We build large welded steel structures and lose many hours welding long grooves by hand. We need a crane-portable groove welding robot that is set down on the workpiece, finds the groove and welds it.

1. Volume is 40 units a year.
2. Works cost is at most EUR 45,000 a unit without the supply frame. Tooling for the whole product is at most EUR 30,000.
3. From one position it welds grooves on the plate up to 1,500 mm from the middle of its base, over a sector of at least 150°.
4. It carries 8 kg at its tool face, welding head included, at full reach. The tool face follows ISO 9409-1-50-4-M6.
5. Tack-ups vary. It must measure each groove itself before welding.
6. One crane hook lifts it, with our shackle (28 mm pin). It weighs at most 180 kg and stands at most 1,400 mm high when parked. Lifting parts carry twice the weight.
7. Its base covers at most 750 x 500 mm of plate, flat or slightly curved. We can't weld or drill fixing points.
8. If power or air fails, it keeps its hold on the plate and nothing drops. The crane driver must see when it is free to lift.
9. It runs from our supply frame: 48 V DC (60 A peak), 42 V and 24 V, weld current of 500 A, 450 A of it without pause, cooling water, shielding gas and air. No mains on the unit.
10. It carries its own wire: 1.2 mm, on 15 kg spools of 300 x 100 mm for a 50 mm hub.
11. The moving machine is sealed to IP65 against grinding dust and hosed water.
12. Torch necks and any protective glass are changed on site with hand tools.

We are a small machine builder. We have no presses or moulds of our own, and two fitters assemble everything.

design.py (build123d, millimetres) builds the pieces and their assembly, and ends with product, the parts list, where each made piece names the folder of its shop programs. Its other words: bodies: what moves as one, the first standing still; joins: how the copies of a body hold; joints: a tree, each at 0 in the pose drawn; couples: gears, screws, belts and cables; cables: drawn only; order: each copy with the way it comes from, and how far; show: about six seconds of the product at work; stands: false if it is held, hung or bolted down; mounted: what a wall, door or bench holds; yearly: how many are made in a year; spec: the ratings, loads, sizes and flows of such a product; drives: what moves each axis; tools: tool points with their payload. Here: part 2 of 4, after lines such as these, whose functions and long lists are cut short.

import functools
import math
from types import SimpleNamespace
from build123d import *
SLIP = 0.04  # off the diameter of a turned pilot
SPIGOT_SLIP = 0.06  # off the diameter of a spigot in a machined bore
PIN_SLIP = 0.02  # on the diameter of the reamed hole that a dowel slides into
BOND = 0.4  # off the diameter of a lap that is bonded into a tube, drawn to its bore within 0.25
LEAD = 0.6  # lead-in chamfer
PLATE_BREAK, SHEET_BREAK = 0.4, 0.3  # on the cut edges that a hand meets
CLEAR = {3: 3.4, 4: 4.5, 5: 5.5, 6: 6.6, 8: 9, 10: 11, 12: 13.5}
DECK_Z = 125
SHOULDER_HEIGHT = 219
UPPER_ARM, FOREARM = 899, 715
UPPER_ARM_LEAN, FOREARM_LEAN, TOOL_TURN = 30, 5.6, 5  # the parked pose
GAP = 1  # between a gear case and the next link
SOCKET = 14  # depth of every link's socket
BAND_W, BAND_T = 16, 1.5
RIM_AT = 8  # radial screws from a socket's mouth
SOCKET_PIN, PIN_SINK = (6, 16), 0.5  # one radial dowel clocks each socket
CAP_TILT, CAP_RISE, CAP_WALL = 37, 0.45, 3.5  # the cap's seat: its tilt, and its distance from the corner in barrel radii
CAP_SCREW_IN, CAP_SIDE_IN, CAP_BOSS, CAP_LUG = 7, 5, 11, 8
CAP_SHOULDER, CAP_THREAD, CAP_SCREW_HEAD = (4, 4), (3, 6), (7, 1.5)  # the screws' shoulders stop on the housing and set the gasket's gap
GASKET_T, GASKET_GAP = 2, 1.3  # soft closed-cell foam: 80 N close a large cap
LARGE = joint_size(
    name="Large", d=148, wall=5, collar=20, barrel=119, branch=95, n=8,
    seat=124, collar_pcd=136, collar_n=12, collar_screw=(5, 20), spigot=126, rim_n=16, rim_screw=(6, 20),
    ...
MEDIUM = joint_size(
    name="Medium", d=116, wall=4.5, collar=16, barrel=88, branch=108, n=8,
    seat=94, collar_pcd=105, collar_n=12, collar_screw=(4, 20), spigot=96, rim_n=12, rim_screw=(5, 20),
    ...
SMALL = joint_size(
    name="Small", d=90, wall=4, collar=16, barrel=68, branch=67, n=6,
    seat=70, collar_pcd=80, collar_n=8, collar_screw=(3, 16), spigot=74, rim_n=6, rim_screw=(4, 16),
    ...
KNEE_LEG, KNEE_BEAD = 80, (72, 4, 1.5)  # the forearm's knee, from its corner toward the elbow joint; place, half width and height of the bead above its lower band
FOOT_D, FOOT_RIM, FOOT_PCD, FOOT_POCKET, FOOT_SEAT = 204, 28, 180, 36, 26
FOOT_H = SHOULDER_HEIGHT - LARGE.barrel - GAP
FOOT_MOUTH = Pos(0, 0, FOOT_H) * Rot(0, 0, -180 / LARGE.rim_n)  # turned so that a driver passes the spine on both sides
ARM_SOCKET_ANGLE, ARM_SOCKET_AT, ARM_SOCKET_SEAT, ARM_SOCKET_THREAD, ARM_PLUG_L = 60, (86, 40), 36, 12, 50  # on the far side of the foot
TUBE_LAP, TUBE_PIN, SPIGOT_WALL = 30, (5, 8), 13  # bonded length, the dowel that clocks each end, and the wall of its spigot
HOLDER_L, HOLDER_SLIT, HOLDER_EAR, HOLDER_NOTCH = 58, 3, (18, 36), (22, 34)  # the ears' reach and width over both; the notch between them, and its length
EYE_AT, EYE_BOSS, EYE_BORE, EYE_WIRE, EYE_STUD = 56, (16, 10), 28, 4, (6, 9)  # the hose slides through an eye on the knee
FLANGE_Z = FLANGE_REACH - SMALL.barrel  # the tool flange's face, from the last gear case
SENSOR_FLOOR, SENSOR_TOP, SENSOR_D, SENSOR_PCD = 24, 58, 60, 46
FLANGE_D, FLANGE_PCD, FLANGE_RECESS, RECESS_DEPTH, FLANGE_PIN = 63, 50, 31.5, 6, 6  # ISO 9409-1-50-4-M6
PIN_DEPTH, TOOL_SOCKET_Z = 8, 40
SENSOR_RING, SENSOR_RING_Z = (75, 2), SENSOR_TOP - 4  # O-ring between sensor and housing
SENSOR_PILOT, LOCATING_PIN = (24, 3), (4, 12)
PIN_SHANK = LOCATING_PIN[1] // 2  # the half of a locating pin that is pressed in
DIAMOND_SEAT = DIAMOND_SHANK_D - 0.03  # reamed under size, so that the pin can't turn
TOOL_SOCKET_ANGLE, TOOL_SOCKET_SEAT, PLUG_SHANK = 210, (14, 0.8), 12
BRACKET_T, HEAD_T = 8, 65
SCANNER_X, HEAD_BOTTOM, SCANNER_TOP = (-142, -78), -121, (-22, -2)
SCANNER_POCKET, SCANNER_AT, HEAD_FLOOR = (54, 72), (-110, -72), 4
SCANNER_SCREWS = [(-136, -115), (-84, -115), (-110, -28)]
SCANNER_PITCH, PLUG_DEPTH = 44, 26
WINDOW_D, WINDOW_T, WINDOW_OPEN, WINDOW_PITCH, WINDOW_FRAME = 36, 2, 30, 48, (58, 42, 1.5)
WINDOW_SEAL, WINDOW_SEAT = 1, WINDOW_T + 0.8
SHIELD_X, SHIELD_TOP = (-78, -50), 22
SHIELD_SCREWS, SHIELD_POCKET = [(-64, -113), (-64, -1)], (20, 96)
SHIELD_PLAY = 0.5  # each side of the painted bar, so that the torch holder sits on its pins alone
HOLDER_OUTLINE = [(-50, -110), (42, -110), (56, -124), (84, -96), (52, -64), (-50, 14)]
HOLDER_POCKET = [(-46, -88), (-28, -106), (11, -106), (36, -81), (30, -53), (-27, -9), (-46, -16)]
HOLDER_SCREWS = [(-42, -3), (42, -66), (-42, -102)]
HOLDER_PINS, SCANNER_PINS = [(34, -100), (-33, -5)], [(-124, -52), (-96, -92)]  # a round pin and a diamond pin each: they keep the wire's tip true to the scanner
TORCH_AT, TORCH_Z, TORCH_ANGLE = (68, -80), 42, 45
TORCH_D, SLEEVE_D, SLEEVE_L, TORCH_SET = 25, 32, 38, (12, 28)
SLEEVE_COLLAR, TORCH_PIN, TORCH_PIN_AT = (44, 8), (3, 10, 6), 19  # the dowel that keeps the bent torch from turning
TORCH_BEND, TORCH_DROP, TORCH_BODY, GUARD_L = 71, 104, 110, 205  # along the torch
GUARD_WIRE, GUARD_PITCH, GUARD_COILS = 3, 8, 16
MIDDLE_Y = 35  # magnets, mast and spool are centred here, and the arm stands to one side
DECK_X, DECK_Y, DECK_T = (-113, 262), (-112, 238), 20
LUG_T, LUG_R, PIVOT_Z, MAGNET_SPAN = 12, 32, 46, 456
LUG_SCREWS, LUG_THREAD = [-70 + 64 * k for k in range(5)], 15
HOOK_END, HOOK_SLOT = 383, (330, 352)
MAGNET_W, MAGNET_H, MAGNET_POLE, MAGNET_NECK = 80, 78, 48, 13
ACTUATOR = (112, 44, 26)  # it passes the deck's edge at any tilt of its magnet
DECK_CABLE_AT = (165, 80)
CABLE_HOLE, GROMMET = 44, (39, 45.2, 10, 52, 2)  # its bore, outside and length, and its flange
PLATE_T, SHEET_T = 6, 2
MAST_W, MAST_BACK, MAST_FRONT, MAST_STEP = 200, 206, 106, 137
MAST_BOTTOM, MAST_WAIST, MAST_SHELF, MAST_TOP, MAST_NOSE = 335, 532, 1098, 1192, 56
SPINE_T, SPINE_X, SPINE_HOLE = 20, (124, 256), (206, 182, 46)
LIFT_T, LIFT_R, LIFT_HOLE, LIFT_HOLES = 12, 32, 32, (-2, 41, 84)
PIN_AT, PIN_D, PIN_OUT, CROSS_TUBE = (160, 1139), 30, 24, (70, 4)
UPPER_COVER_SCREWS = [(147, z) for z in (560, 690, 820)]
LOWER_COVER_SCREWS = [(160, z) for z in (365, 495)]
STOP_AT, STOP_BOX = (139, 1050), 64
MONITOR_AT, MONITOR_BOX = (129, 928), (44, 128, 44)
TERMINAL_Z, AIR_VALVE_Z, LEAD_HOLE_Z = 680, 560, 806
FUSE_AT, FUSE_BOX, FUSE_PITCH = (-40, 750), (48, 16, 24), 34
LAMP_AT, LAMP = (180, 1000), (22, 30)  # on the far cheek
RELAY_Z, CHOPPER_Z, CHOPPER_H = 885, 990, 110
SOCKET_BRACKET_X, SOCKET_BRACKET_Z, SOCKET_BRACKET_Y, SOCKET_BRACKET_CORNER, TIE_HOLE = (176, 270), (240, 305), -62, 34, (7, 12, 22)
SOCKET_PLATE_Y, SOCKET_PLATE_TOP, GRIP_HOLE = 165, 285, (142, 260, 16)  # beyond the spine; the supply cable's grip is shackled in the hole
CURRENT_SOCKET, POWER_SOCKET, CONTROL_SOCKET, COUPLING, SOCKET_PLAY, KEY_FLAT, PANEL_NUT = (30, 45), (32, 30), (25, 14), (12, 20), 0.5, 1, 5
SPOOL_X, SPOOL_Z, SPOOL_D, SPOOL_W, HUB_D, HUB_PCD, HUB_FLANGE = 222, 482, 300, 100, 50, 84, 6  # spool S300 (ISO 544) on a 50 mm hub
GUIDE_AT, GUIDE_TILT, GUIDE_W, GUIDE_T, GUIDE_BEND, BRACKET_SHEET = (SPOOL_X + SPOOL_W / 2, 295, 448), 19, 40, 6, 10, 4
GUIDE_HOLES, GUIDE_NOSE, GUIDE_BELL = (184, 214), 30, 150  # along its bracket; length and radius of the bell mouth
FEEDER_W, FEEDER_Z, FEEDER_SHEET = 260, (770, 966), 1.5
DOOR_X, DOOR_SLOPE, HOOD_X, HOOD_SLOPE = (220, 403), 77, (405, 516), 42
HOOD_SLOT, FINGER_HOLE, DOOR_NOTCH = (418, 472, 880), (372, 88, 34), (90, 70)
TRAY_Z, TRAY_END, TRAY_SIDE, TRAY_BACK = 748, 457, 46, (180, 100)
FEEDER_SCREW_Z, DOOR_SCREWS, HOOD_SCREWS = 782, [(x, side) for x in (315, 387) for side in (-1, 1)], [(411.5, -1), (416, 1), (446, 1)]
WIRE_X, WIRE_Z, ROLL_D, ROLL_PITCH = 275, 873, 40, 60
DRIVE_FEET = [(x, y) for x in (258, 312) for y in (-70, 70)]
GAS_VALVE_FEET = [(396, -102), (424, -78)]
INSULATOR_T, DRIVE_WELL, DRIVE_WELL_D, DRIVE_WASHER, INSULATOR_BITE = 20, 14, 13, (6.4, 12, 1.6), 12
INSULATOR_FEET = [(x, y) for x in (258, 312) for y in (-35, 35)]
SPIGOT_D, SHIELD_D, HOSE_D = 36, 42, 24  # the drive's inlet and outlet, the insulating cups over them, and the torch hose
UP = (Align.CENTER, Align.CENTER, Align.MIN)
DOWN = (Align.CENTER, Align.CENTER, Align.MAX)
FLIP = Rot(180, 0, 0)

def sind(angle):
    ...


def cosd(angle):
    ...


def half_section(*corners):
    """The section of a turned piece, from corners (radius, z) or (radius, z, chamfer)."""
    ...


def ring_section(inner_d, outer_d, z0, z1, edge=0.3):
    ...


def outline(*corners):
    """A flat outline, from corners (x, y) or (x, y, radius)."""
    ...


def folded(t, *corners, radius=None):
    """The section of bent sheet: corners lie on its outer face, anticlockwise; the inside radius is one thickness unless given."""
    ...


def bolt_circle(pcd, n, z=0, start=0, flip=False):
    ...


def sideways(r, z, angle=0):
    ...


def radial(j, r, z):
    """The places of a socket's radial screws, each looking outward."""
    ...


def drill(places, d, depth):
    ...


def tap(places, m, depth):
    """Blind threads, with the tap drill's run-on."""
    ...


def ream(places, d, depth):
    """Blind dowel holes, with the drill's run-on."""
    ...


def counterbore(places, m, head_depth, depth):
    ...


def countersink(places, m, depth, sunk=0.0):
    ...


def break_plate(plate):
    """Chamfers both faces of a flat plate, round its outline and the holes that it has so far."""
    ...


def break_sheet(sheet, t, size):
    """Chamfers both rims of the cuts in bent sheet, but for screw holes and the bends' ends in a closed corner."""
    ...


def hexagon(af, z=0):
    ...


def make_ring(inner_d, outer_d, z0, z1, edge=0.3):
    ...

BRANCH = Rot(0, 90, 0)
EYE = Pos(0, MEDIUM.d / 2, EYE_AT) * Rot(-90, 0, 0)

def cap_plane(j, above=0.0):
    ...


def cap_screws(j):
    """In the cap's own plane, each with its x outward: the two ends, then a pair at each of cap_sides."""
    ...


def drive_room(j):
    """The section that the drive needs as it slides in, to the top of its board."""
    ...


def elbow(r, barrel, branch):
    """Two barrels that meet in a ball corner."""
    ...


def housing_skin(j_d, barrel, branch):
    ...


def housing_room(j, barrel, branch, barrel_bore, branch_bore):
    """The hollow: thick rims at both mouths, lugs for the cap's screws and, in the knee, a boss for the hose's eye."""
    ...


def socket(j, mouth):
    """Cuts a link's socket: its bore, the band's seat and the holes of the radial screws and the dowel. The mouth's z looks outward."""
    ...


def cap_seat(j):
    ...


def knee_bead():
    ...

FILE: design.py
def make_knee():
    """The forearm's upper end: the elbow's size, with a socket at both mouths and no drive."""
    j = MEDIUM
    with BuildPart() as knee:
        add(housing_skin(j.d, KNEE_LEG, j.branch))
        revolve(knee_bead(), Axis.X)
        add(housing_room(j, KNEE_LEG, j.branch, j.spigot - 6, j.spigot - 6), mode=Mode.SUBTRACT)
        cap_seat(j)
        socket(j, Pos(0, 0, KNEE_LEG))
        drill([EYE], EYE_STUD[0], EYE_BOSS[1])
        socket(j, BRANCH * Pos(0, 0, j.branch))
    return knee.part


def make_hose_eye():
    with BuildPart() as eye:
        revolve(half_section((0, -EYE_STUD[1]), (EYE_STUD[0] / 2, -EYE_STUD[1], 0.6), (EYE_STUD[0] / 2, 0), (6, 0), (6, EYE_WIRE, 1), (0, EYE_WIRE)), Axis.Z)
        with Locations(Pos(0, 0, EYE_WIRE + 1 + EYE_BORE / 2) * BRANCH):
            Torus((EYE_BORE + EYE_WIRE) / 2, EYE_WIRE / 2)
    return eye.part


def make_cap(j, rise=1.2):
    """The corner of the housing, beyond the seat; z = 0 lies on the gasket."""
    r, back = j.d / 2, cap_plane(j, GASKET_GAP).location.inverse()
    top = (rise - CAP_RISE) * r
    with BuildPart() as room:
        add(back * elbow(r - CAP_WALL, r, r))
        split(bisect_by=Plane.XY.offset(top - CAP_WALL), keep=Keep.BOTTOM)
        with BuildSketch(Plane.XY.offset(-1)):
            with Locations(*[place * Pos(10, 0) for place in cap_screws(j)]):
                SlotCenterToCenter(20, CAP_BOSS)
        extrude(amount=r, mode=Mode.SUBTRACT)
        revolve(back * drive_room(j), Axis.Z.located(back))
    with BuildPart() as cap:
        add(back * elbow(r, r, r))
        split(bisect_by=Plane.XY)
        split(bisect_by=Plane.XY.offset(top), keep=Keep.BOTTOM)
        add(room.part, mode=Mode.SUBTRACT)
        wells = [p * Pos(0, 0, r) for p in cap_screws(j)]
        drill(wells, CAP_SCREW_HEAD[0] + 0.6, r + GASKET_GAP - CAP_SHOULDER[1])
        drill(wells, CAP_SHOULDER[0] + 0.5, r)
    return cap.part


def make_gasket(j):
    rim = make_cap(j).faces().filter_by(Plane.XY).sort_by(Axis.Z)[0]
    with BuildPart() as gasket:
        extrude(rim, GASKET_T, dir=(0, 0, 1))
    return gasket.part


# ================================================================ foot, tubes and tool flange
def foot_bolts(z):
    return bolt_circle(FOOT_PCD, 6, z, 30)


def foot_pockets(z):
    return [p * Pos(5, 0) for p in foot_bolts(z)]


ARM_SOCKET = sideways(*ARM_SOCKET_AT, ARM_SOCKET_ANGLE)


def make_foot():
    """It stands on a masked seat of the deck, on flange sealant."""
    neck = LARGE.spigot / 2 - 6
    with BuildPart() as foot:
        revolve(half_section((FOOT_PCD / 2 - 12, 0, 1), (FOOT_D / 2, 0, 1), (FOOT_D / 2, FOOT_RIM), (LARGE.d / 2, FOOT_H - BAND_W - 1), (LARGE.d / 2, FOOT_H),
                             (neck, FOOT_H), (neck, FOOT_H - 29), (FOOT_PCD / 2 - 12, 4)), Axis.Z)
        drill(foot_pockets(FOOT_H), FOOT_POCKET, FOOT_H - FOOT_SEAT)
        drill(foot_bolts(FOOT_SEAT), CLEAR[10], FOOT_SEAT)
        socket(LARGE, FOOT_MOUTH)
        drill([ARM_SOCKET * FLIP], ARM_SOCKET_SEAT, 20)
        drill([ARM_SOCKET], 25, 28)
    return foot.part


def lap_pin(tube, flare, side):
    return sideways(tube[0] / 2, flare[1] + TUBE_LAP / 2, side)


def make_tube_end(j, tube, flare, side):
    """z = 0 bears on the housing's mouth; the spigot goes down into it and the lap up into the tube. A jig holds both ends of a link in line while the bond cures."""
    (d, wall), (straight, length, slope, *blends) = tube, flare
    spigot, lap, bore = (j.spigot - SPIGOT_SLIP) / 2, (d - 2 * wall - BOND) / 2, j.spigot / 2 - SPIGOT_WALL
    taper = [(j.d / 2, straight)] * (j.d > d) + [(d / 2, slope)] * (slope < length)
    section = half_section((bore, 0.5 - SOCKET, LEAD), (spigot, 0.5 - SOCKET, 1), (spigot, 0), (j.d / 2, 0, 0.4), *taper, (d / 2, length), (lap, length), (lap, length + TUBE_LAP, 1),
                           (d / 2 - wall - 4, length + TUBE_LAP, LEAD), (d / 2 - wall - 4, length + 8), (bore, 2))
    for (r, z), radius in zip(taper, blends):
        if radius:
            section = section.fillet_2d(radius, [section.vertices().sort_by_distance((r, 0, z))[0]])
    with BuildPart() as end:
        revolve(section, Axis.Z)
        drill(radial(j, j.spigot / 2, -RIM_AT), j.rim_screw[0], SPIGOT_WALL + 2)
        drill([sideways(j.spigot / 2, -RIM_AT)], SOCKET_PIN[0], SPIGOT_WALL + 2)
        drill([lap_pin(tube, flare, side)], TUBE_PIN[0], wall + 5)
    return end.part


def make_tube(tube, length):
    with BuildPart() as link:
        Cylinder(tube[0] / 2, length, align=UP)
        Hole(tube[0] / 2 - tube[1])
    return link.part


def tube_pins(tube, length, side):
    return [sideways(tube[0] / 2, z, side) for z in (TUBE_LAP / 2, length - TUBE_LAP / 2)]


def make_link_tube(tube, length, side):
    with BuildPart() as link:
        add(make_tube(tube, length))
        drill(tube_pins(tube, length, side), TUBE_PIN[0] + PIN_SLIP, tube[1] + 1)
    return link.part


def holder_screw(d):
    return Pos(d / 2 + 6, HOLDER_EAR[1] / 2, HOLDER_L - HOLDER_NOTCH[1] - 7) * Rot(-90, 0, 0)


def make_cable_holder(tube, d):
    """A slit collar that keeps hose straps off the tube; the screw through its ears draws it tight."""
    (reach, width), (notch, length), root = HOLDER_EAR, HOLDER_NOTCH, d / 2 - 5
    with BuildPart() as holder:
        revolve(ring_section(tube[0], d, 0, HOLDER_L, 1), Axis.Z)
        extrude(Plane.XZ * outline((root, 0), (root + reach / 2, 0), (root + reach, reach / 2), (root + reach, HOLDER_L, 4), (root, HOLDER_L)), width / 2, both=True)
        Box(d, HOLDER_SLIT, HOLDER_L, align=(Align.MIN, Align.CENTER, Align.MIN), mode=Mode.SUBTRACT)
        with Locations((0, 0, HOLDER_L)):
            Box(d, notch, length, align=(Align.MIN, Align.CENTER, Align.MAX), mode=Mode.SUBTRACT)
        drill([holder_screw(d)], CLEAR[5], width)
    return holder.part


def sensor_screws(z, flip=False):
    return bolt_circle(SENSOR_PCD, 4, z, 22.5, flip)


def sensor_pin(z):
    return Rot(0, 0, 67.5) * Pos(SENSOR_PCD / 2, 0, z)


TOOL_SOCKET = sideways(SMALL.d / 2 - TOOL_SOCKET_SEAT[1], TOOL_SOCKET_Z, TOOL_SOCKET_ANGLE)


def make_sensor_housing():
    r, inner = SMALL.d / 2, SENSOR_D / 2 + 9
    with BuildPart() as housing:
        revolve(half_section((SENSOR_PILOT[0] / 2, GAP, 0.4), (r, GAP), (r, SENSOR_TOP - 0.5, 3), (inner, SENSOR_TOP - 0.5, 0.4), (inner, SENSOR_FLOOR), (SENSOR_PILOT[0] / 2, SENSOR_FLOOR, 0.4)), Axis.Z)
        socket(SMALL, Pos(0, 0, GAP) * FLIP)
        counterbore(sensor_screws(GAP + SOCKET, flip=True), 4, 5, SENSOR_FLOOR - GAP - SOCKET)
        drill([sensor_pin(SENSOR_FLOOR)], LOCATING_PIN[0] + PIN_SLIP, SENSOR_FLOOR - GAP - SOCKET)
        drill([TOOL_SOCKET * FLIP], TOOL_SOCKET_SEAT[0], 2)
        drill([TOOL_SOCKET], 8, r - inner + 1)
    return housing.part


def make_force_sensor():
    """A pilot and a diamond pin at each face keep the tool flange true to axis 6."""
    pilot, h = SENSOR_PILOT[0] / 2, SENSOR_PILOT[1]
    with BuildPart() as sensor:
        revolve(half_section((6, SENSOR_FLOOR - h), (pilot - SLIP / 2, SENSOR_FLOOR - h, 0.4), (pilot - SLIP / 2, SENSOR_FLOOR), (SENSOR_D / 2, SENSOR_FLOOR, LEAD), (SENSOR_D / 2, SENSOR_TOP - 7), (SENSOR_D / 2 + 8.5, SENSOR_TOP - 7),
                             (SENSOR_D / 2 + 8.5, SENSOR_TOP, LEAD), (pilot, SENSOR_TOP, 0.4), (pilot, SENSOR_TOP - h - 0.5), (6, SENSOR_TOP - h - 0.5)), Axis.Z)
        revolve(ring_section(SENSOR_RING[0] - 0.2, SENSOR_D + 20, SENSOR_RING_Z - 1.4, SENSOR_RING_Z + 1.4, 0.1), Axis.Z, mode=Mode.SUBTRACT)
        drill(sensor_screws(SENSOR_FLOOR, flip=True) + sensor_screws(SENSOR_TOP), 4, 9)
        drill([sensor_pin(SENSOR_FLOOR) * FLIP, sensor_pin(SENSOR_TOP)], LOCATING_PIN[0], PIN_SHANK)
    return sensor.part


FLANGE_SCREWS = bolt_circle(FLANGE_PCD, 4, FLANGE_Z, 45)
FLANGE_DOWEL = Pos(FLANGE_PCD / 2, 0, FLANGE_Z)


def make_tool_flange():
    """ISO 9409-1-50-4-M6. Its recess is blind, and closes the end of the arm."""
    pilot, h = (SENSOR_PILOT[0] - SLIP) / 2, SENSOR_PILOT[1]
    with BuildPart() as flange:
        revolve(half_section((0, SENSOR_TOP - h), (pilot, SENSOR_TOP - h, 0.4), (pilot, SENSOR_TOP), (FLANGE_D / 2, SENSOR_TOP, LEAD), (FLANGE_D / 2, FLANGE_Z, LEAD), (FLANGE_RECESS / 2, FLANGE_Z, LEAD),
                             (FLANGE_RECESS / 2, FLANGE_Z - RECESS_DEPTH), (0, FLANGE_Z - RECESS_DEPTH)), Axis.Z)
        tap(FLANGE_SCREWS, 6, 10)
        counterbore(sensor_screws(FLANGE_Z), 4, 8, FLANGE_Z - SENSOR_TOP)
        drill([FLANGE_DOWEL], FLANGE_PIN, PIN_DEPTH)
        drill([sensor_pin(FLANGE_Z)], LOCATING_PIN[0] + PIN_SLIP, FLANGE_Z - SENSOR_TOP)
    return flange.part


def make_centring_plug():
    """Pressed into the tool bracket; its head is the spigot for the flange's recess."""
    head, shank = (FLANGE_RECESS - SLIP) / 2, (PLUG_SHANK + 0.04) / 2
    with BuildPart() as plug:
        revolve(half_section((0, 1 - RECESS_DEPTH), (head, 1 - RECESS_DEPTH, LEAD), (head, 0), (shank, 0), (shank, BRACKET_T - 0.5, 0.4), (0, BRACKET_T - 0.5)), Axis.Z)
    return plug.part


def make_panel_socket(m, d, height, thread=5):
    """A threaded socket with its plug on."""
    with BuildPart() as socket_:
        Cylinder(m / 2, thread, align=DOWN)
        extrude(hexagon(d), 3)
        Cylinder(d / 2 - 0.5, height, align=UP)
    return socket_.part


# ================================================================ the welding head
def on_head(points, z):
    return [Pos(x, y, z) for x, y in points]


HEAD_FACE = BRACKET_T + HEAD_T
TORCH = Location(Plane((*TORCH_AT, TORCH_Z), x_dir=(sind(TORCH_ANGLE), -cosd(TORCH_ANGLE), 0), z_dir=(cosd(TORCH_ANGLE), sind(TORCH_ANGLE), 0)))
TORCH_SET_SCREWS = [(TORCH_AT[0] - s * cosd(TORCH_ANGLE), TORCH_AT[1] - s * sind(TORCH_ANGLE)) for s in TORCH_SET]
SCANNER_FEET = [(SCANNER_AT[0], SCANNER_AT[1] + s * SCANNER_PITCH / 2) for s in (-1, 1)]
WINDOW = Pos(SCANNER_AT[0], HEAD_BOTTOM, BRACKET_T + 28) * Rot(90, 0, 0)
HEAD_SLOPE = math.degrees(math.atan2(SCANNER_TOP[1] - SCANNER_TOP[0], SCANNER_X[1] - SCANNER_X[0]))
TEACH_BUTTON, SCANNER_PLUG = [Pos(SCANNER_X[0], SCANNER_TOP[0], z) * Rot(0, 0, HEAD_SLOPE) * Pos(s, 0, 0) * Rot(-90, 0, 0) for s, z in ((18, 56), (18, 26))]


def pin_pair(points):
    """On the bracket's face: the round pin, and the diamond pin with its x along the line between them."""
    (x0, y0), (x1, y1) = points
    return Pos(x0, y0, BRACKET_T), Pos(x1, y1, BRACKET_T) * Rot(0, 0, math.degrees(math.atan2(y1 - y0, x1 - x0)))


ROUND_PINS, DIAMOND_PINS = zip(pin_pair(HOLDER_PINS), pin_pair(SCANNER_PINS))


def make_tool_bracket():
    with BuildPart() as bracket:
        extrude(outline((SCANNER_X[0], HEAD_BOTTOM, 3), (SHIELD_X[1], HEAD_BOTTOM, 3), (SHIELD_X[1], HOLDER_OUTLINE[0][1], 4), (*HOLDER_OUTLINE[1], 3), (*HOLDER_OUTLINE[4], 3), (34, -20, 20), (34, 34, 33),
                        (-30, 34, 20), (SCANNER_X[1], SCANNER_TOP[1]), (SCANNER_X[0], SCANNER_TOP[0], 3)), BRACKET_T)
        countersink([p * Pos(0, 0, BRACKET_T - FLANGE_Z) for p in FLANGE_SCREWS], 6, BRACKET_T, 0.2)
        drill([FLANGE_DOWEL * Pos(0, 0, BRACKET_T - FLANGE_Z)], FLANGE_PIN + 0.03, BRACKET_T)
        drill(on_head(SHIELD_SCREWS + HOLDER_SCREWS, BRACKET_T), 5, BRACKET_T)
        drill(on_head(SCANNER_SCREWS + SCANNER_FEET, BRACKET_T), CLEAR[4], BRACKET_T)
        drill(ROUND_PINS, LOCATING_PIN[0], BRACKET_T)
        drill(DIAMOND_PINS, DIAMOND_SEAT, BRACKET_T)
        Hole(PLUG_SHANK / 2)
    return bracket.part


def make_scanner_housing():
    with BuildPart() as housing:
        extrude(Pos(0, 0, BRACKET_T) * outline((SCANNER_X[0], HEAD_BOTTOM, 2), (SCANNER_X[1], HEAD_BOTTOM), (SCANNER_X[1], SCANNER_TOP[1]), (SCANNER_X[0], SCANNER_TOP[0], 2)), HEAD_T)
        with BuildSketch(Plane.XY.offset(BRACKET_T)):
            with Locations(SCANNER_AT):
                RectangleRounded(*SCANNER_POCKET, 9)
        extrude(amount=HEAD_T - HEAD_FLOOR, mode=Mode.SUBTRACT)
        tap([p * FLIP for p in on_head(SCANNER_SCREWS, BRACKET_T)], 4, 9.5)
        drill([WINDOW], WINDOW_D, WINDOW_SEAT)
        drill([WINDOW], WINDOW_OPEN, 15)
        tap([WINDOW * p for p in bolt_circle(WINDOW_PITCH, 2)], 3, 8)
        drill([TEACH_BUTTON], 12, PLUG_DEPTH)
        drill([SCANNER_PLUG], 8, PLUG_DEPTH)
    return housing.part


def make_window_frame():
    """Holds the spatter window on its seal; two screws free the glass for changing."""
    length, width, t = WINDOW_FRAME
    with BuildPart() as frame_:
        with BuildSketch():
            RectangleRounded(length, width, 6)
        extrude(amount=t)
        Hole(WINDOW_OPEN / 2)
        drill(bolt_circle(WINDOW_PITCH, 2, t), CLEAR[3] + 0.2, t)
    return frame_.part


def make_scanner():
    with BuildPart() as scanner:
        with BuildSketch(Plane.XY.offset(BRACKET_T)):
            with Locations(SCANNER_AT):
                RectangleRounded(SCANNER_POCKET[0] - 6, SCANNER_POCKET[1] - 12, 8)
        extrude(amount=HEAD_T - 15)
        drill([p * FLIP for p in on_head(SCANNER_FEET, BRACKET_T)], 4, 10)
        drill([p * FLIP for p in on_head(SCANNER_PINS, BRACKET_T)], LOCATING_PIN[0] + PIN_SLIP, LOCATING_PIN[1] / 2 + 1)
    return scanner.part


def make_shield_bar():
    """The bright bar between scanner and torch: it shields the window from the arc."""
    x0, x1 = SHIELD_X[0] + SHIELD_PLAY, SHIELD_X[1] - SHIELD_PLAY
    with BuildPart() as bar:
        extrude(Pos(0, 0, BRACKET_T) * outline((x0, HEAD_BOTTOM), (x1, HEAD_BOTTOM), (x1, SHIELD_TOP), (x0, SHIELD_TOP)), HEAD_T)
        with BuildSketch(Plane.XY.offset(BRACKET_T)):
            with Locations((Vector(SHIELD_SCREWS[0]) + Vector(SHIELD_SCREWS[1])) / 2):
                RectangleRounded(*SHIELD_POCKET, 9)
        extrude(amount=HEAD_T - HEAD_FLOOR, mode=Mode.SUBTRACT)
        counterbore(on_head(SHIELD_SCREWS, HEAD_FACE), 5, 12, HEAD_T)
    return bar.part


def make_torch_holder():
    with BuildPart() as holder:
        extrude(Pos(0, 0, BRACKET_T) * outline(*HOLDER_OUTLINE[:1], (*HOLDER_OUTLINE[1], 10), *HOLDER_OUTLINE[2:]), HEAD_T)
        extrude(Pos(0, 0, BRACKET_T) * outline(*[(x, y, 9) for x, y in HOLDER_POCKET]), HEAD_T - HEAD_FLOOR, mode=Mode.SUBTRACT)
        drill([TORCH], SLEEVE_D, 80)
        counterbore(on_head(HOLDER_SCREWS, HEAD_FACE), 5, 12, HEAD_T)
        drill(on_head(TORCH_SET_SCREWS, HEAD_FACE), 6, HEAD_FACE - TORCH_Z)
        drill([p * FLIP for p in on_head(HOLDER_PINS, BRACKET_T)], LOCATING_PIN[0] + PIN_SLIP, LOCATING_PIN[1] / 2 + 1)
        drill([TORCH * Pos(0, TORCH_PIN_AT)], TORCH_PIN[0], TORCH_PIN[2])
    return holder.part


def make_torch_sleeve():
    """Keeps the weld current off the arm. It is bonded to the torch in a jig that sets the neck to its dowel hole; both are drawn out backward once the neck is off."""
    r, (collar, t) = (SLEEVE_D - 0.06) / 2, SLEEVE_COLLAR
    with BuildPart() as sleeve:
        revolve(half_section((TORCH_D / 2 + 0.05, -SLEEVE_L, 0.5), (r, -SLEEVE_L, 0.5), (r, 0), (collar / 2, 0), (collar / 2, t, 0.5), (TORCH_D / 2 + 0.05, t, 0.5)), Axis.Z)
        ream([Pos(0, TORCH_PIN_AT) * FLIP], TORCH_PIN[0] + PIN_SLIP, TORCH_PIN[1] - TORCH_PIN[2] + 0.5)
    return sleeve.part


TORCH_NECK = Pos(0, 0, -TORCH_BEND) * Rot(0, -TORCH_ANGLE, 0)


def make_torch_body():
    with BuildPart() as torch:
        with BuildLine() as neck:
            FilletPolyline((0, 0, -SLEEVE_L), (0, 0, -TORCH_BEND), (TORCH_NECK * Pos(0, 0, -60)).position, radius=40)
        with BuildSketch(Plane.XY.offset(-SLEEVE_L)):
            Circle(9)
        sweep(path=neck.line)
        revolve(half_section((0, -SLEEVE_L - 3), (TORCH_D / 2, -SLEEVE_L - 3, 2), (TORCH_D / 2, TORCH_BODY, 1), (0, TORCH_BODY)), Axis.Z)
    return torch.part


def make_gas_nozzle():
    with BuildPart() as nozzle:
        revolve(half_section((9, -34), (12.5, -34, 2), (12.5, 30 - TORCH_DROP), (10, -TORCH_DROP), (8, -TORCH_DROP), (9, 30 - TORCH_DROP)), Axis.Z)
    return nozzle.part


def make_contact_tip():
    with BuildPart() as tip:
        revolve(half_section((0.7, -60), (6, -60), (6, -78), (4, -80), (4, 2 - TORCH_DROP, 1.5), (0.7, 2 - TORCH_DROP)), Axis.Z)
    return tip.part


def make_spring_guard():
    """A close-wound sleeve on the torch, then open coils about the hose."""
    r, end = TORCH_D / 2, TORCH_BODY + GUARD_L
    first = end - GUARD_WIRE - GUARD_COILS * GUARD_PITCH
    with BuildPart() as guard:
        revolve(half_section((r, TORCH_BODY - 50), (r + 1, TORCH_BODY - 50), (r + 4, TORCH_BODY - 38), (r + 4, first + GUARD_WIRE), (r + 0.2, first + GUARD_WIRE), (r + 0.2, TORCH_BODY), (r, TORCH_BODY)), Axis.Z)
        revolve(ring_section(TORCH_D + 0.4, TORCH_D + 8, end - 2 * GUARD_WIRE, end), Axis.Z)
        with BuildLine() as coil:
            Helix(GUARD_PITCH, GUARD_COILS * GUARD_PITCH, r + 2.1, (0, 0, first))
        with BuildSketch(Plane(coil.line @ 0, z_dir=coil.line % 0)):
            Circle(GUARD_WIRE / 2)
        sweep(path=coil.line, is_frenet=True)
    return guard.part


# ================================================================ deck and magnets; flat plates lie on z = 0
PIVOTS_Y = [MIDDLE_Y + s * MAGNET_SPAN / 2 for s in (-1, 1)]
LUG_THREADS = [Pos(x, y, DECK_T / 2) * Rot(0, turn, 0) for x, turn in zip(DECK_X, (-90, 90)) for y in LUG_SCREWS]
MAGNET_L = DECK_X[1] - DECK_X[0] - 2 * MAGNET_NECK


def make_deck():
    with BuildPart() as deck:
        extrude(outline((DECK_X[0], DECK_Y[0]), (DECK_X[1], DECK_Y[0]), (DECK_X[1], DECK_Y[1]), (DECK_X[0], DECK_Y[1])), DECK_T)
        drill([Pos(*DECK_CABLE_AT, DECK_T)], CABLE_HOLE, DECK_T)  # air and signals of the magnets
        break_plate(deck)
        drill(foot_bolts(DECK_T), 10, DECK_T)
        chamfer(deck.edges(Select.LAST).filter_by(GeomType.CIRCLE).group_by(Axis.Z)[0], PLATE_BREAK)  # their open mouths
        tap(LUG_THREADS, 8, LUG_THREAD)
    return deck.part


def lug_screws(front):
    return [Pos(y, DECK_Z - DECK_T / 2) * (FLIP if front else Pos(0, 0, LUG_T)) for y in LUG_SCREWS]


def make_lug_plate(front):
    """Across each end of the deck: a lug for each magnet, and a hook that hangs the unit on an edge."""
    near, far = PIVOTS_Y
    under, (slot0, slot1) = DECK_Z - DECK_T, HOOK_SLOT
    with BuildPart() as plate:
        extrude(outline((near - LUG_R, PIVOT_Z - LUG_R, LUG_R - 1), (near + LUG_R, PIVOT_Z - LUG_R, LUG_R - 1), (near + LUG_R, 90, 40), (-92, 90, 3), (-92, under - 3, 5), (30, under - 3, 60), (far - LUG_R, 56, 8),
                        (far - LUG_R, PIVOT_Z - LUG_R, LUG_R - 1), (far + LUG_R, PIVOT_Z - LUG_R, 22), (far + LUG_R, 42, 5), (slot0 - 6, 42, 6), (slot0, 90, 9), (slot1, 90, 10), (slot1, 57, 5),
                        (HOOK_END, 57, 5), (HOOK_END, DECK_Z, 18), (near + 8, DECK_Z, 50), (near - LUG_R, PIVOT_Z + 14, 30)), LUG_T)
        break_plate(plate)
        drill([Pos(y, PIVOT_Z, LUG_T) for y in PIVOTS_Y], CLEAR[12], LUG_T)
        countersink(lug_screws(front), 8, LUG_T)
    return plate.part


def make_bar(length, width, height):
    with BuildPart() as bar:
        Box(length, width, height, align=(Align.MIN, Align.CENTER, Align.CENTER))
    return bar.part


MAGNET_PIVOTS = [Pos(s * (MAGNET_L / 2 + MAGNET_NECK), 0, PIVOT_Z) * Rot(0, s * 90, 0) for s in (-1, 1)]


def make_magnet_poles():
    with BuildPart() as poles:
        Box(MAGNET_L, MAGNET_W, MAGNET_POLE, align=UP)
        Box(MAGNET_L, 20, 4, align=UP, mode=Mode.SUBTRACT)  # between the two poles
        with Locations(*MAGNET_PIVOTS):
            Cylinder(20, MAGNET_NECK + 14, align=DOWN)
        drill(MAGNET_PIVOTS, 12, 22)
    return poles.part


def make_magnet_top():
    with BuildPart() as top:
        with Locations((0, 0, MAGNET_POLE)):
            Box(MAGNET_L, MAGNET_W, MAGNET_H - MAGNET_POLE, align=UP)
        chamfer(top.edges().filter_by(Axis.X).group_by(Axis.Z)[-1], 2)
        with Locations(*MAGNET_PIVOTS):
            Cylinder(20, MAGNET_NECK + 14, align=DOWN, mode=Mode.SUBTRACT)
    return top.part


MAGNET_SOCKET = sideways(ACTUATOR[0] / 2, MAGNET_H + ACTUATOR[2] / 2)  # of the switches that tell whether it grips or is off


def make_magnet_actuator():
    with BuildPart() as actuator:
        with Locations((0, 0, MAGNET_H)):
            Box(*ACTUATOR, align=UP)
        chamfer(actuator.edges().filter_by(Axis.Z), 3)
        with Locations(Pos(-ACTUATOR[0] / 2, 0, MAGNET_H + ACTUATOR[2] / 2) * Rot(0, -90, 0)):
            Cylinder(8, 3, align=UP)  # the silencer of its vent
        drill([MAGNET_SOCKET], 8, 6)
    return actuator.part


# ================================================================ mast
MAST_INSIDE = MAST_BACK - PLATE_T
MAST_CLEAR = MAST_W - 2 * PLATE_T
HUB_SCREWS = bolt_circle(HUB_PCD, 4, 0, 45)
TRAY_SCREWS = [(y, TRAY_Z + z) for y in (-65, 65) for z in (35, 82)]
GUIDE_SCREWS = [(GUIDE_AT[1] - MIDDLE_Y - s * cosd(GUIDE_TILT), GUIDE_AT[2] - s * sind(GUIDE_TILT)) for s in GUIDE_HOLES]
TERMINAL_SCREWS, BLOCK_HOLES = [(y, TERMINAL_Z) for y in (-60, 60)], [(-35, 0), (35, 0)]
INSIDE_SCREWS = TERMINAL_SCREWS + [(y, z) for z in (AIR_VALVE_Z, RELAY_Z, CHOPPER_Z) for y, _ in BLOCK_HOLES]
FUSE_HOLES = [(s * FUSE_PITCH / 2, 0) for s in (-1, 1)]
INSIDE_SCREWS += [(FUSE_AT[0] + y, FUSE_AT[1]) for y, _ in FUSE_HOLES]
STOP_SCREWS = [(STOP_AT[0] + s * 22, STOP_AT[1] + s * 22) for s in (-1, 1)]
MONITOR_SCREWS = [(MONITOR_AT[0], MONITOR_AT[1] + s * 50) for s in (-1, 1)]

def make_spine():
    x, z, d = SPINE_HOLE
    with BuildPart() as spine:
        extrude(outline((SPINE_X[0], DECK_Z), (SPINE_X[1], DECK_Z), (SPINE_X[1], SOCKET_BRACKET_Z[1] + 12, 6), (MAST_BACK + 12, SOCKET_BRACKET_Z[1] + 16), (MAST_BACK, MAST_BOTTOM), (MAST_INSIDE, MAST_BOTTOM), (MAST_INSIDE, MAST_WAIST - 5),
                        (MAST_STEP + 6, MAST_WAIST - 5, 10), (MAST_STEP + 6, MAST_BOTTOM, 40), (SPINE_X[0], MAST_BOTTOM - 45, 40)), SPINE_T)
        drill([Pos(x, z, SPINE_T)], d, SPINE_T)
        break_plate(spine)
    return spine.part


def make_back_plate():
    with BuildPart() as plate:
        with Locations((0, (MAST_BOTTOM + MAST_TOP) / 2)):
            Box(MAST_CLEAR, MAST_TOP - MAST_BOTTOM, PLATE_T, align=UP)
        drill([Pos(0, LEAD_HOLE_Z, PLATE_T)], CABLE_HOLE, PLATE_T)  # leads to the feeder
        break_plate(plate)
        drill([Pos(0, SPOOL_Z, PLATE_T) * p for p in HUB_SCREWS] + on_head(TRAY_SCREWS + GUIDE_SCREWS, PLATE_T), 6, PLATE_T)
        drill(on_head(INSIDE_SCREWS, PLATE_T), 4, PLATE_T)
    return plate.part


def make_cheek(far=False):
    with BuildPart() as cheek:
        extrude(outline((MAST_STEP, MAST_BOTTOM), (MAST_BACK, MAST_BOTTOM), (MAST_BACK, MAST_TOP), (MAST_FRONT, MAST_TOP, MAST_NOSE), (MAST_FRONT, MAST_WAIST), (MAST_STEP, MAST_WAIST)), PLATE_T)
        drill([Pos(*PIN_AT, PLATE_T)], PIN_D + 1, PLATE_T)
        if far:
            drill(on_head([STOP_AT, MONITOR_AT], PLATE_T), 22, PLATE_T)
            drill(on_head([LAMP_AT], PLATE_T), LAMP[0] + SOCKET_PLAY, PLATE_T)
        break_plate(cheek)
        drill(on_head(UPPER_COVER_SCREWS + LOWER_COVER_SCREWS, PLATE_T), 5, PLATE_T)
        if far:
            drill(on_head(STOP_SCREWS + MONITOR_SCREWS, PLATE_T), 4, PLATE_T)
    return cheek.part


def make_shelf():
    with BuildPart() as shelf:
        Box(MAST_INSIDE - MAST_FRONT - 3, MAST_CLEAR, PLATE_T, align=(Align.MAX, Align.CENTER, Align.MIN))
    return shelf.part


def make_lifting_lug():
    """The crane takes the hole nearest the centre of gravity: the inner one, when the arm is parked. The lug hangs on the cross pin and its heel bears on the shelf; with the pin drawn it lifts out."""
    nose = LIFT_HOLES[0] - LIFT_R
    with BuildPart() as lug:
        extrude(outline((nose, MAST_TOP - 2 * LIFT_R, LIFT_R - 1), (MAST_FRONT - 10, MAST_TOP - 2 * LIFT_R, 30), (MAST_FRONT + 16, MAST_SHELF), (MAST_INSIDE - 1, MAST_SHELF), (MAST_INSIDE - 1, MAST_TOP), (nose, MAST_TOP, LIFT_R - 1)), LIFT_T)
        drill([Pos(x, MAST_TOP - LIFT_R, LIFT_T) for x in LIFT_HOLES], LIFT_HOLE, LIFT_T)
        drill([Pos(*PIN_AT, LIFT_T)], PIN_D + 1, LIFT_T)
        break_plate(lug)
    return lug.part


CROSS_PLAY = 0.5  # at each cheek
CROSS_TUBE_L = (MAST_CLEAR - LIFT_T) / 2 - LIFT_T - CROSS_PLAY
LINCH_Z, LINCH_D = MAST_W + 4 + 3.5, 6
LINCH_HOLE = Pos(0, PIN_D / 2, LINCH_Z) * Rot(-90, 0, 0)


def make_cross_tube_end():
    """Brings the lug's load to the pin close beside the cheek."""
    with BuildPart() as end:
        Cylinder(CROSS_TUBE[0] / 2, LIFT_T, align=UP)
        Hole((PIN_D + 1) / 2)
    return end.part


def make_cross_pin():
    r = PIN_D / 2
    with BuildPart() as pin:
        revolve(half_section((0, -6), (r + 5, -6, 1), (r + 5, 0), (r, 0), (r, MAST_W + PIN_OUT - 6, 2), (0, MAST_W + PIN_OUT - 6)), Axis.Z)
        drill([LINCH_HOLE], LINCH_D + 0.5, PIN_D)
    return pin.part


def make_linch_clip():
    """An open ring of spring wire: its ends lie in the pin's head, and it snaps down against the cross pin."""
    r, wire = PIN_D / 2 + 4.5, 1.2
    centre = (0, r - wire - PIN_D / 2, LINCH_Z + 4.6)
    with BuildPart() as clip:
        revolve(Pos(centre) * Rot(0, 0, 95) * (Plane.XZ * Pos(r, 0) * Face(Wire.make_circle(wire))), Axis(centre, (0, 0, 1)), 350)
    return clip.part


def make_linch_pin():
    with BuildPart() as linch:
        with Locations(Pos(0, 0, LINCH_Z) * Rot(-90, 0, 0)):
            Cylinder(LINCH_D / 2, PIN_D + 3)
        with Locations((0, PIN_D / 2 + 5.5, LINCH_Z + 2)):
            Box(8, 11, 10.6)
        add(make_linch_clip(), mode=Mode.SUBTRACT)
    return linch.part


COVER_PLAY = 0.3  # at each cheek, for the welds and the coat; the screws spring the flanges in
COVER_Y = MAST_W / 2 + COVER_PLAY + SHEET_T


def make_mast_cover(front, depth, z0, z1, screws):
    """A channel that wraps the cheeks."""
    x = front - 2 * SHEET_T
    with BuildPart() as cover:
        extrude(Pos(0, 0, z0) * folded(SHEET_T, (x + depth, COVER_Y), (x, COVER_Y), (x, -COVER_Y), (x + depth, -COVER_Y)), z1 - z0)
        drill([Pos(sx, side * COVER_Y, sz) * Rot(-side * 90, 0, 0) for sx, sz in screws for side in (-1, 1)], CLEAR[5] + 0.5, SHEET_T)
    return cover.part


def make_upper_cover(edge=SHEET_BREAK):
    with BuildPart() as cover:
        add(make_mast_cover(MAST_FRONT, 54, MAST_WAIST, MAST_SHELF + 4, UPPER_COVER_SCREWS))
        with Locations((MAST_FRONT - 5, MAST_W / 2 - 8, MONITOR_AT[1] - 70)):
            Box(70, 12, 260, align=Align.MIN, mode=Mode.SUBTRACT)  # room for the stop station and the flow monitor
        break_sheet(cover, SHEET_T, edge)
    return cover.part


def make_lower_cover():
    return make_mast_cover(MAST_STEP, 38, MAST_BOTTOM + 5, MAST_WAIST - 1, LOWER_COVER_SCREWS)


def make_stop_box(z0, z1):
    """Base and lid of the stop station; its screws lie in wells at two corners."""
    corners = [Pos(x - STOP_AT[0], z - STOP_AT[1], z1) for x, z in STOP_SCREWS]
    with BuildPart() as box:
        with BuildSketch(Plane.XY.offset(z0)):
            RectangleRounded(STOP_BOX, STOP_BOX, 5)
        extrude(amount=z1 - z0)
        counterbore(corners, 4, z1 - 6, z1)
    return box.part


def make_stop_button():
    with BuildPart() as button:
        revolve(half_section((0, 46), (14, 46), (14, 62), (20, 64), (20, 78, 3), (0, 80)), Axis.Z)
    return button.part


def make_block(length, width, height, holes, m=4, grip=6):
    """A small bought unit that is screwed down through counterbores."""
    with BuildPart() as block:
        with BuildSketch():
            RectangleRounded(length, width, 4)
        extrude(amount=height)
        counterbore(on_head(holes, height), m, height - grip, height)
    return block.part


def make_terminal_block():
    with BuildPart() as block:
        Box(136, 36, 6, align=UP)
        Box(104, 36, 30, align=UP)
        with Locations((0, 0, 24)):
            with GridLocations(8, 1, 12, 1):
                Box(1, 36, 6, align=UP, mode=Mode.SUBTRACT)
        drill([Pos(y, 0, 6) for y, _ in TERMINAL_SCREWS], CLEAR[4], 6)
    return block.part


# Every service has a socket of its own: control, gas and air on the bracket; weld current, 48 V and both water hoses on the plate
CONTROL_AT, GAS_AT, AIR_AT = [Pos(x, y, SOCKET_BRACKET_Z[1]) for x, y in ((193, -14), (244, -37), (244, 9))]
CURRENT_AT, POWER_AT, *WATER_AT = [Pos(y, z, BRACKET_SHEET) for y, z in ((110, 175), (74, 240), (148, 175), (148, 210))]


def keyed(d, play=0.0):
    """The outline of a socket that its flat keeps from turning, or of its hole."""
    with BuildSketch() as flat:
        Circle((d + play) / 2)
        with Locations((0, (d + play) / 2 - KEY_FLAT)):
            Rectangle(d, d, align=(Align.CENTER, Align.MIN), mode=Mode.SUBTRACT)
    return flat.sketch


def keyed_holes(*sockets):
    for place, (d, _) in sockets:
        extrude(place * keyed(d, SOCKET_PLAY), -BRACKET_SHEET, mode=Mode.SUBTRACT)


def make_socket_bracket():
    """The supply cable's thin branches are tied to it."""
    (x0, x1), (z0, z1) = SOCKET_BRACKET_X, SOCKET_BRACKET_Z
    with BuildPart() as bracket:
        extrude(Plane.YZ.offset(x0) * folded(BRACKET_SHEET, (MIDDLE_Y - SPINE_T / 2, z1), (SOCKET_BRACKET_Y, z1), (SOCKET_BRACKET_Y, z0)), x1 - x0)
        extrude(Plane.XZ.offset(-SOCKET_BRACKET_Y) * outline((x1 - SOCKET_BRACKET_CORNER, z0), (x1, z0), (x1, z0 + SOCKET_BRACKET_CORNER)), BRACKET_SHEET, dir=(0, 1, 0), mode=Mode.SUBTRACT)
        keyed_holes((CONTROL_AT, CONTROL_SOCKET), (GAS_AT, COUPLING), (AIR_AT, COUPLING))
        d, inset, drop = TIE_HOLE
        drill([Pos(x, SOCKET_BRACKET_Y, z1 - drop) * Rot(90, 0, 0) for x in (x0 + inset, x1 - inset)], d, BRACKET_SHEET)
    return bracket.part


def make_socket_plate():
    """It stands between deck and spine, faces the rear, and takes the pull of the supply cable."""
    y0, (y, z, d) = MIDDLE_Y + SPINE_T / 2, GRIP_HOLE
    with BuildPart() as plate:
        extrude(outline((y0, DECK_Z), (SOCKET_PLATE_Y, DECK_Z), (SOCKET_PLATE_Y, SOCKET_PLATE_TOP, 20), (y0, SOCKET_PLATE_TOP)), BRACKET_SHEET)
        keyed_holes((CURRENT_AT, CURRENT_SOCKET), (POWER_AT, POWER_SOCKET), *[(place, COUPLING) for place in WATER_AT])
        drill([Pos(y, z, BRACKET_SHEET)], d, BRACKET_SHEET)
    return plate.part


def make_bulkhead(d, length):
    """A socket or lamp that passes through a sheet and is held by its nut; z = 0 is the sheet's face."""
    with BuildPart() as socket_:
        revolve(half_section((0, 0), (d / 2 + 4, 0), (d / 2 + 4, 10, 1), (0, 10)), Axis.Z)
        extrude(keyed(d), -length)
    return socket_.part


def make_panel_nut(d, sheet=BRACKET_SHEET):
    """In its place behind the sheet."""
    with BuildPart() as nut:
        extrude(hexagon(d + 5, -sheet), -PANEL_NUT)
        Hole(d / 2)
    return nut.part


def make_guide_bracket():
    """The origin is the seat of the conduit's socket, and y runs back to the spool."""
    x = MAST_BACK - GUIDE_AT[0]
    with BuildPart() as bracket:
        extrude(Pos(0, 0, -GUIDE_W / 2) * folded(GUIDE_T, (x, GUIDE_HOLES[1] + 12), (x, 0), (18, 0), radius=GUIDE_BEND), GUIDE_W)
        drill([Pos(x + GUIDE_T, s) * BRANCH for s in GUIDE_HOLES], CLEAR[6] + 0.4, GUIDE_T)
        drill([Rot(90, 0, 0)], 12.5, GUIDE_T)
    return bracket.part


def make_conduit_socket():
    """Its insulating nose has a bell mouth, which takes the wire from any layer and side of the coil."""
    with BuildPart() as socket_:
        revolve(half_section((2, -GUIDE_NOSE), (5.6, -GUIDE_NOSE), (5.6, -14), (6, -14), (6, 0), (11, 0), (11, 30), (9, 32), (9, 52), (11.5, 54), (11.5, 80, 1), (2, 80)), Axis.Z)
        with BuildSketch(Plane.XZ):
            with Locations((0, -GUIDE_NOSE)):
                Rectangle(5.5, GUIDE_NOSE - 1, align=Align.MIN)
            with Locations((2 + GUIDE_BELL, 0)):
                Circle(GUIDE_BELL, mode=Mode.SUBTRACT)
        revolve(axis=Axis.Z, mode=Mode.SUBTRACT)
    return socket_.part


def make_conduit_plug():
    return make_ring(4, 22, 80, 132, 2)


def make_hub_axle():
    with BuildPart() as axle:
        revolve(half_section((0, 0), (HUB_PCD / 2 + 9, 0), (HUB_PCD / 2 + 9, HUB_FLANGE), (10, HUB_FLANGE), (10, SPOOL_W + 20), (14, SPOOL_W + 20), (14, SPOOL_W + 26, 1), (0, SPOOL_W + 26)), Axis.Z)
        drill([p * Pos(0, 0, HUB_FLANGE) for p in HUB_SCREWS], CLEAR[6], HUB_FLANGE)
    return axle.part


SPOOL_SEAT = SPOOL_X - MAST_BACK


def make_hub():
    """It turns on the axle against a friction brake."""
    with BuildPart() as hub:
        revolve(half_section((10.1, HUB_FLANGE), (33, HUB_FLANGE), (33, SPOOL_SEAT), (HUB_D / 2, SPOOL_SEAT), (HUB_D / 2, SPOOL_SEAT + SPOOL_W + 14, 1), (15, SPOOL_SEAT + SPOOL_W + 14), (15, SPOOL_W + 20), (10.1, SPOOL_W + 20)), Axis.Z)
    return hub.part


def make_spool():
    r, bore = SPOOL_D / 2, HUB_D / 2 + 0.5
    with BuildPart() as spool:
        revolve(half_section((bore, 0), (60, 0), (64, 3), (r - 22, 3), (r - 18, 0), (r, 0), (r, 6), (100, 6), (100, SPOOL_W - 6), (r, SPOOL_W - 6), (r, SPOOL_W), (r - 18, SPOOL_W), (r - 22, SPOOL_W - 3),
                             (64, SPOOL_W - 3), (60, SPOOL_W), (bore, SPOOL_W)), Axis.Z)
    return spool.part


def make_wire_coil():
    return make_ring(200, SPOOL_D - 20, 6, SPOOL_W - 6)


# ================================================================ wire feeder; y = 0 is its middle
TRAY_Y = FEEDER_W / 2 - FEEDER_SHEET
TRAY_FLOOR = TRAY_Z + BRACKET_SHEET
DRIVE_Z = TRAY_FLOOR + INSULATOR_T


def cover_screws(screws, y):
    return [Pos(x, side * y, FEEDER_SCREW_Z) * Rot(-side * 90, 0, 0) for x, side in screws]


def make_feeder_tray():
    t, (back_w, back_h) = BRACKET_SHEET, TRAY_BACK
    with BuildPart() as tray:
        start = MAST_BACK + 5 * t
        extrude(Plane.YZ.offset(start) * folded(t, (-TRAY_Y, TRAY_Z + TRAY_SIDE), (-TRAY_Y, TRAY_Z), (TRAY_Y, TRAY_Z), (TRAY_Y, TRAY_Z + TRAY_SIDE)), TRAY_END - start)
        extrude(Plane.XZ * folded(t, (MAST_BACK, TRAY_Z + back_h), (MAST_BACK, TRAY_Z), (start, TRAY_Z)), back_w / 2, both=True)
        drill([Pos(MAST_BACK + t, y, z) * BRANCH for y, z in TRAY_SCREWS], CLEAR[6] + 0.4, t)
        drill([Pos(MAST_BACK + t, 0, LEAD_HOLE_Z) * BRANCH], CABLE_HOLE, t)
        drill(cover_screws(DOOR_SCREWS + HOOD_SCREWS, TRAY_Y), 4, t)
        drill(on_head(INSULATOR_FEET, TRAY_FLOOR), CLEAR[6] + 0.4, t)
        drill(on_head(GAS_VALVE_FEET, TRAY_FLOOR), CLEAR[4], t)
    return tray.part


def feeder_cover(profile, side, screws):
    """A sheet that runs over the top and down one side, with both ends folded down from the top."""
    t, (z0, z1), y = FEEDER_SHEET, FEEDER_Z, FEEDER_W / 2
    x0, x1 = sorted(x for x, z in side if z == z1)
    with BuildPart() as cover:
        extrude(Plane.XZ * folded(t, *profile), y - 2 * t, both=True)
        extrude(Plane.YZ.offset(x0) * folded(t, (y, z1 - 3 * t), (y, z1), (-y, z1), (-y, z1 - 3 * t)), x1 - x0)
        for offset in (-y, y - t):
            extrude(Plane.XZ.offset(offset) * outline(*[(x, min(z, z1 - 3 * t)) for x, z in side]), t, dir=(0, -1, 0))
        drill(cover_screws(screws, y), CLEAR[4] + 0.5, t)
    return cover.part


def make_feeder_door(edge=SHEET_BREAK):
    """Half a turn of its four thumb screws frees it, and it lifts off by its finger holes."""
    (x0, x1), (z0, z1), s = DOOR_X, FEEDER_Z, DOOR_SLOPE
    with BuildPart() as door:
        add(feeder_cover([(x1, z1), (x0 + s, z1), (x0, z1 - s), (x0, z0)], [(x0, z0), (x1, z0), (x1, z1), (x0 + s + 4, z1), (x0, z1 - s - 4)], DOOR_SCREWS))
        with BuildSketch(Plane.XZ):  # the hose and the conduit leave here
            with Locations((WIRE_X, WIRE_Z - 100)):
                SlotCenterToCenter(200, SHIELD_D + 2, rotation=90)
            with Locations(*[(x, FEEDER_SCREW_Z) for x, side in DOOR_SCREWS if side > 0]):
                Rectangle(CLEAR[4] + 0.5, 20, align=(Align.CENTER, Align.MAX))
        extrude(amount=FEEDER_W, both=True, mode=Mode.SUBTRACT)
        with BuildSketch(Plane.YZ.offset(x0)):  # the leads from the mast come in here
            with Locations((0, z0)):
                RectangleRounded(DOOR_NOTCH[0], 2 * DOOR_NOTCH[1], 10)
        extrude(amount=FEEDER_SHEET, mode=Mode.SUBTRACT)
        drill([Pos(FINGER_HOLE[0], side * FINGER_HOLE[1], z1) for side in (-1, 1)], FINGER_HOLE[2], FEEDER_SHEET)
        break_sheet(door, FEEDER_SHEET, edge)
    return door.part


def make_feeder_hood(edge=SHEET_BREAK):
    (x0, x1), (z0, z1), s = HOOD_X, FEEDER_Z, HOOD_SLOPE
    left, right, top = HOOD_SLOT
    with BuildPart() as hood:
        add(feeder_cover([(x1, z0), (x1, z1 - s), (x1 - s, z1), (x0, z1)], [(x0, z0), (x1, z0), (x1, z1 - s - 4), (x1 - s - 4, z1), (x0, z1)], HOOD_SCREWS))
        extrude(Plane.XZ * outline((left, z0 - 1), (right, z0 - 1), (right, top, 12), (left, top, 12)), FEEDER_W, mode=Mode.SUBTRACT)
        break_sheet(hood, FEEDER_SHEET, edge)
    return hood.part


def make_drive_insulator():
    with BuildPart() as plate:
        extrude(outline((DRIVE_FEET[0][0] - 14, -86, 6), (DRIVE_FEET[-1][0] + 14, -86, 6), (DRIVE_FEET[-1][0] + 14, 86, 6), (DRIVE_FEET[0][0] - 14, 86, 6)), INSULATOR_T)
        drill([p * FLIP for p in on_head(DRIVE_FEET, 0)], DRIVE_WELL_D, DRIVE_WELL)
        drill(on_head(DRIVE_FEET, INSULATOR_T), CLEAR[6], INSULATOR_T)
        tap([p * FLIP for p in on_head(INSULATOR_FEET, 0)], 6, INSULATOR_BITE + 1.5)
    return plate.part


ROLL_Z = WIRE_Z - ROLL_D / 2 - 0.5
ROLLS = [Pos(WIRE_X, s * ROLL_PITCH / 2, ROLL_Z) * BRANCH for s in (-1, 1)]
PINION = Pos(WIRE_X, 0, ROLL_Z) * BRANCH
FEED_PLATE_X = (WIRE_X + 20, WIRE_X + 40)


def make_feed_plate():
    """The wire drive's frame, with the inlet guide and the torch socket."""
    x0, x1 = FEED_PLATE_X
    with BuildPart() as plate:
        with Locations(((DRIVE_FEET[0][0] + DRIVE_FEET[-1][0]) / 2, 0, DRIVE_Z)):
            Box(76, 166, 12, align=UP)
        extrude(Plane.YZ.offset(x0) * outline((-50, DRIVE_Z), (50, DRIVE_Z), (105, WIRE_Z - 30), (105, WIRE_Z + 50), (-105, WIRE_Z + 50), (-105, WIRE_Z - 30)), x1 - x0)
        for side in (-1, 1):
            with Locations((WIRE_X + 5, side * 88, WIRE_Z)):
                Box(40, 34, 40)
            with Locations(Pos(WIRE_X, side * 105, WIRE_Z) * Rot(-side * 90, 0, 0)):
                Cylinder(SPIGOT_D / 2, 21, align=UP)
        drill([Pos(WIRE_X, FEEDER_W / 2, WIRE_Z) * Rot(-90, 0, 0)], 4, FEEDER_W)
        drill([p * Pos(0, 0, x1 - WIRE_X) for p in ROLLS + [PINION]], 10.1, x1 - x0)
        drill([p * FLIP for p in on_head(DRIVE_FEET, DRIVE_Z)], 6, 12)
    return plate.part


def make_feed_shield():
    """An insulating cup over the live inlet or outlet, with a plate that closes the door's slot from inside; z = 0 is the door's face."""
    with BuildPart() as shield:
        extrude(Pos(0, 0, -13) * outline((-32, -90, 4), (32, -90, 4), (32, 28, 4), (-32, 28, 4)), 3)
        Cylinder(SHIELD_D / 2, 13, align=DOWN)
        drill([Pos(0, 0, -4)], SPIGOT_D, 9)
        Hole(HOSE_D / 2)
    return shield.part


def make_feed_roll(gear_d, roll):
    """A gear on its stub shaft, with or without a grooved roll."""
    face = [(0, -6), (ROLL_D / 2, -6), (ROLL_D / 2, -0.8), (ROLL_D / 2 - 0.6, 0), (ROLL_D / 2, 0.8), (ROLL_D / 2, 6), (12, 6), (12, 9)] if roll else [(0, 9)]
    with BuildPart() as wheel:
        revolve(half_section(*face, (gear_d / 2, 9), (gear_d / 2, 19.8), (5, 19.8), (5, 39.8), (0, 39.8)), Axis.Z)
    return wheel.part


def make_pressure_arm():
    """The upper roll in its sprung arm, with its plastic tension knob."""
    with BuildPart() as arm:
        with Locations(BRANCH):
            Cylinder(ROLL_D / 2, 12)
        with Locations((13, 0, 8)):
            Box(14, 54, 24)
        with Locations((12, 0, 20)):
            Cylinder(7, 14, align=UP)
    return arm.part


def make_feed_motor():
    with BuildPart() as motor:
        revolve(half_section((0, 0), (46, 0), (46, 48, 3), (38, 48), (38, 150, 3), (24, 150), (24, 176, 2), (0, 176)), Axis.Z)
    return motor.part


def make_gas_valve():
    """A solenoid valve on its post; the coil stands out under the hood."""
    (x0, y0), (x1, y1) = GAS_VALVE_FEET
    with BuildPart() as valve:
        with Locations(((x0 + x1) / 2 + 12, (y0 + y1) / 2, TRAY_FLOOR)):
            Box(66, 40, 16, align=UP)
        with Locations((sum(HOOD_SLOT[:2]) / 2 + 2, (y0 + y1) / 2, TRAY_FLOOR)):
            Box(56, 40, HOOD_SLOT[2] + 8 - TRAY_FLOOR, align=UP)
        with Locations(Pos(TRAY_END + 1, y0 - 4, TRAY_FLOOR + 3) * BRANCH):
            Cylinder(13, 46, align=UP)
        with Locations(Pos(HOOD_SLOT[0] + 18, y0 - 8, HOOD_SLOT[2] - 18) * Rot(90, 0, 0)):
            Cylinder(13, 14, align=UP)
        drill([p * FLIP for p in on_head(GAS_VALVE_FEET, TRAY_FLOOR)], 4, 10)
    return valve.part


# ================================================================ where everything stands
X, Y, Z = Vector(1, 0, 0), Vector(0, 1, 0), Vector(0, 0, 1)


def frame(origin, z, x):
    return Location(Plane(origin, x_dir=x, z_dir=z))


UPPER_WAY = Vector(0, -sind(UPPER_ARM_LEAN), cosd(UPPER_ARM_LEAN))
FORE_WAY = Vector(0, -sind(FOREARM_LEAN), -cosd(FOREARM_LEAN))
WRIST_STEP = SMALL.barrel + GAP + SMALL.branch
BASE_CORNER = Z * (DECK_Z + SHOULDER_HEIGHT)
SHOULDER_CORNER = BASE_CORNER - X * (LARGE.branch + GAP + LARGE.barrel)
ELBOW_CORNER = SHOULDER_CORNER + UPPER_WAY * UPPER_ARM
KNEE_CORNER = ELBOW_CORNER + X * (MEDIUM.barrel + GAP + KNEE_LEG)
WRIST_CORNER = KNEE_CORNER + FORE_WAY * FOREARM
KNEE = frame(KNEE_CORNER, -X, FORE_WAY)


def joint(name, size, index, corner, out, branch, body, driven, moves, zero):
    """body carries the housing, driven the output; zero is the controller's angle in the parked pose."""
    housing = frame(corner, out, branch)
    return SimpleNamespace(name=name, size=size, index=index, housing=housing, at=housing * Pos(0, 0, size.barrel), way=out, body=body, driven=driven, moves=moves, zero=zero,
                           rotor=f"{name} rotor", mouth=housing * BRANCH * Pos(0, 0, size.branch), seat=housing * cap_plane(size).location)
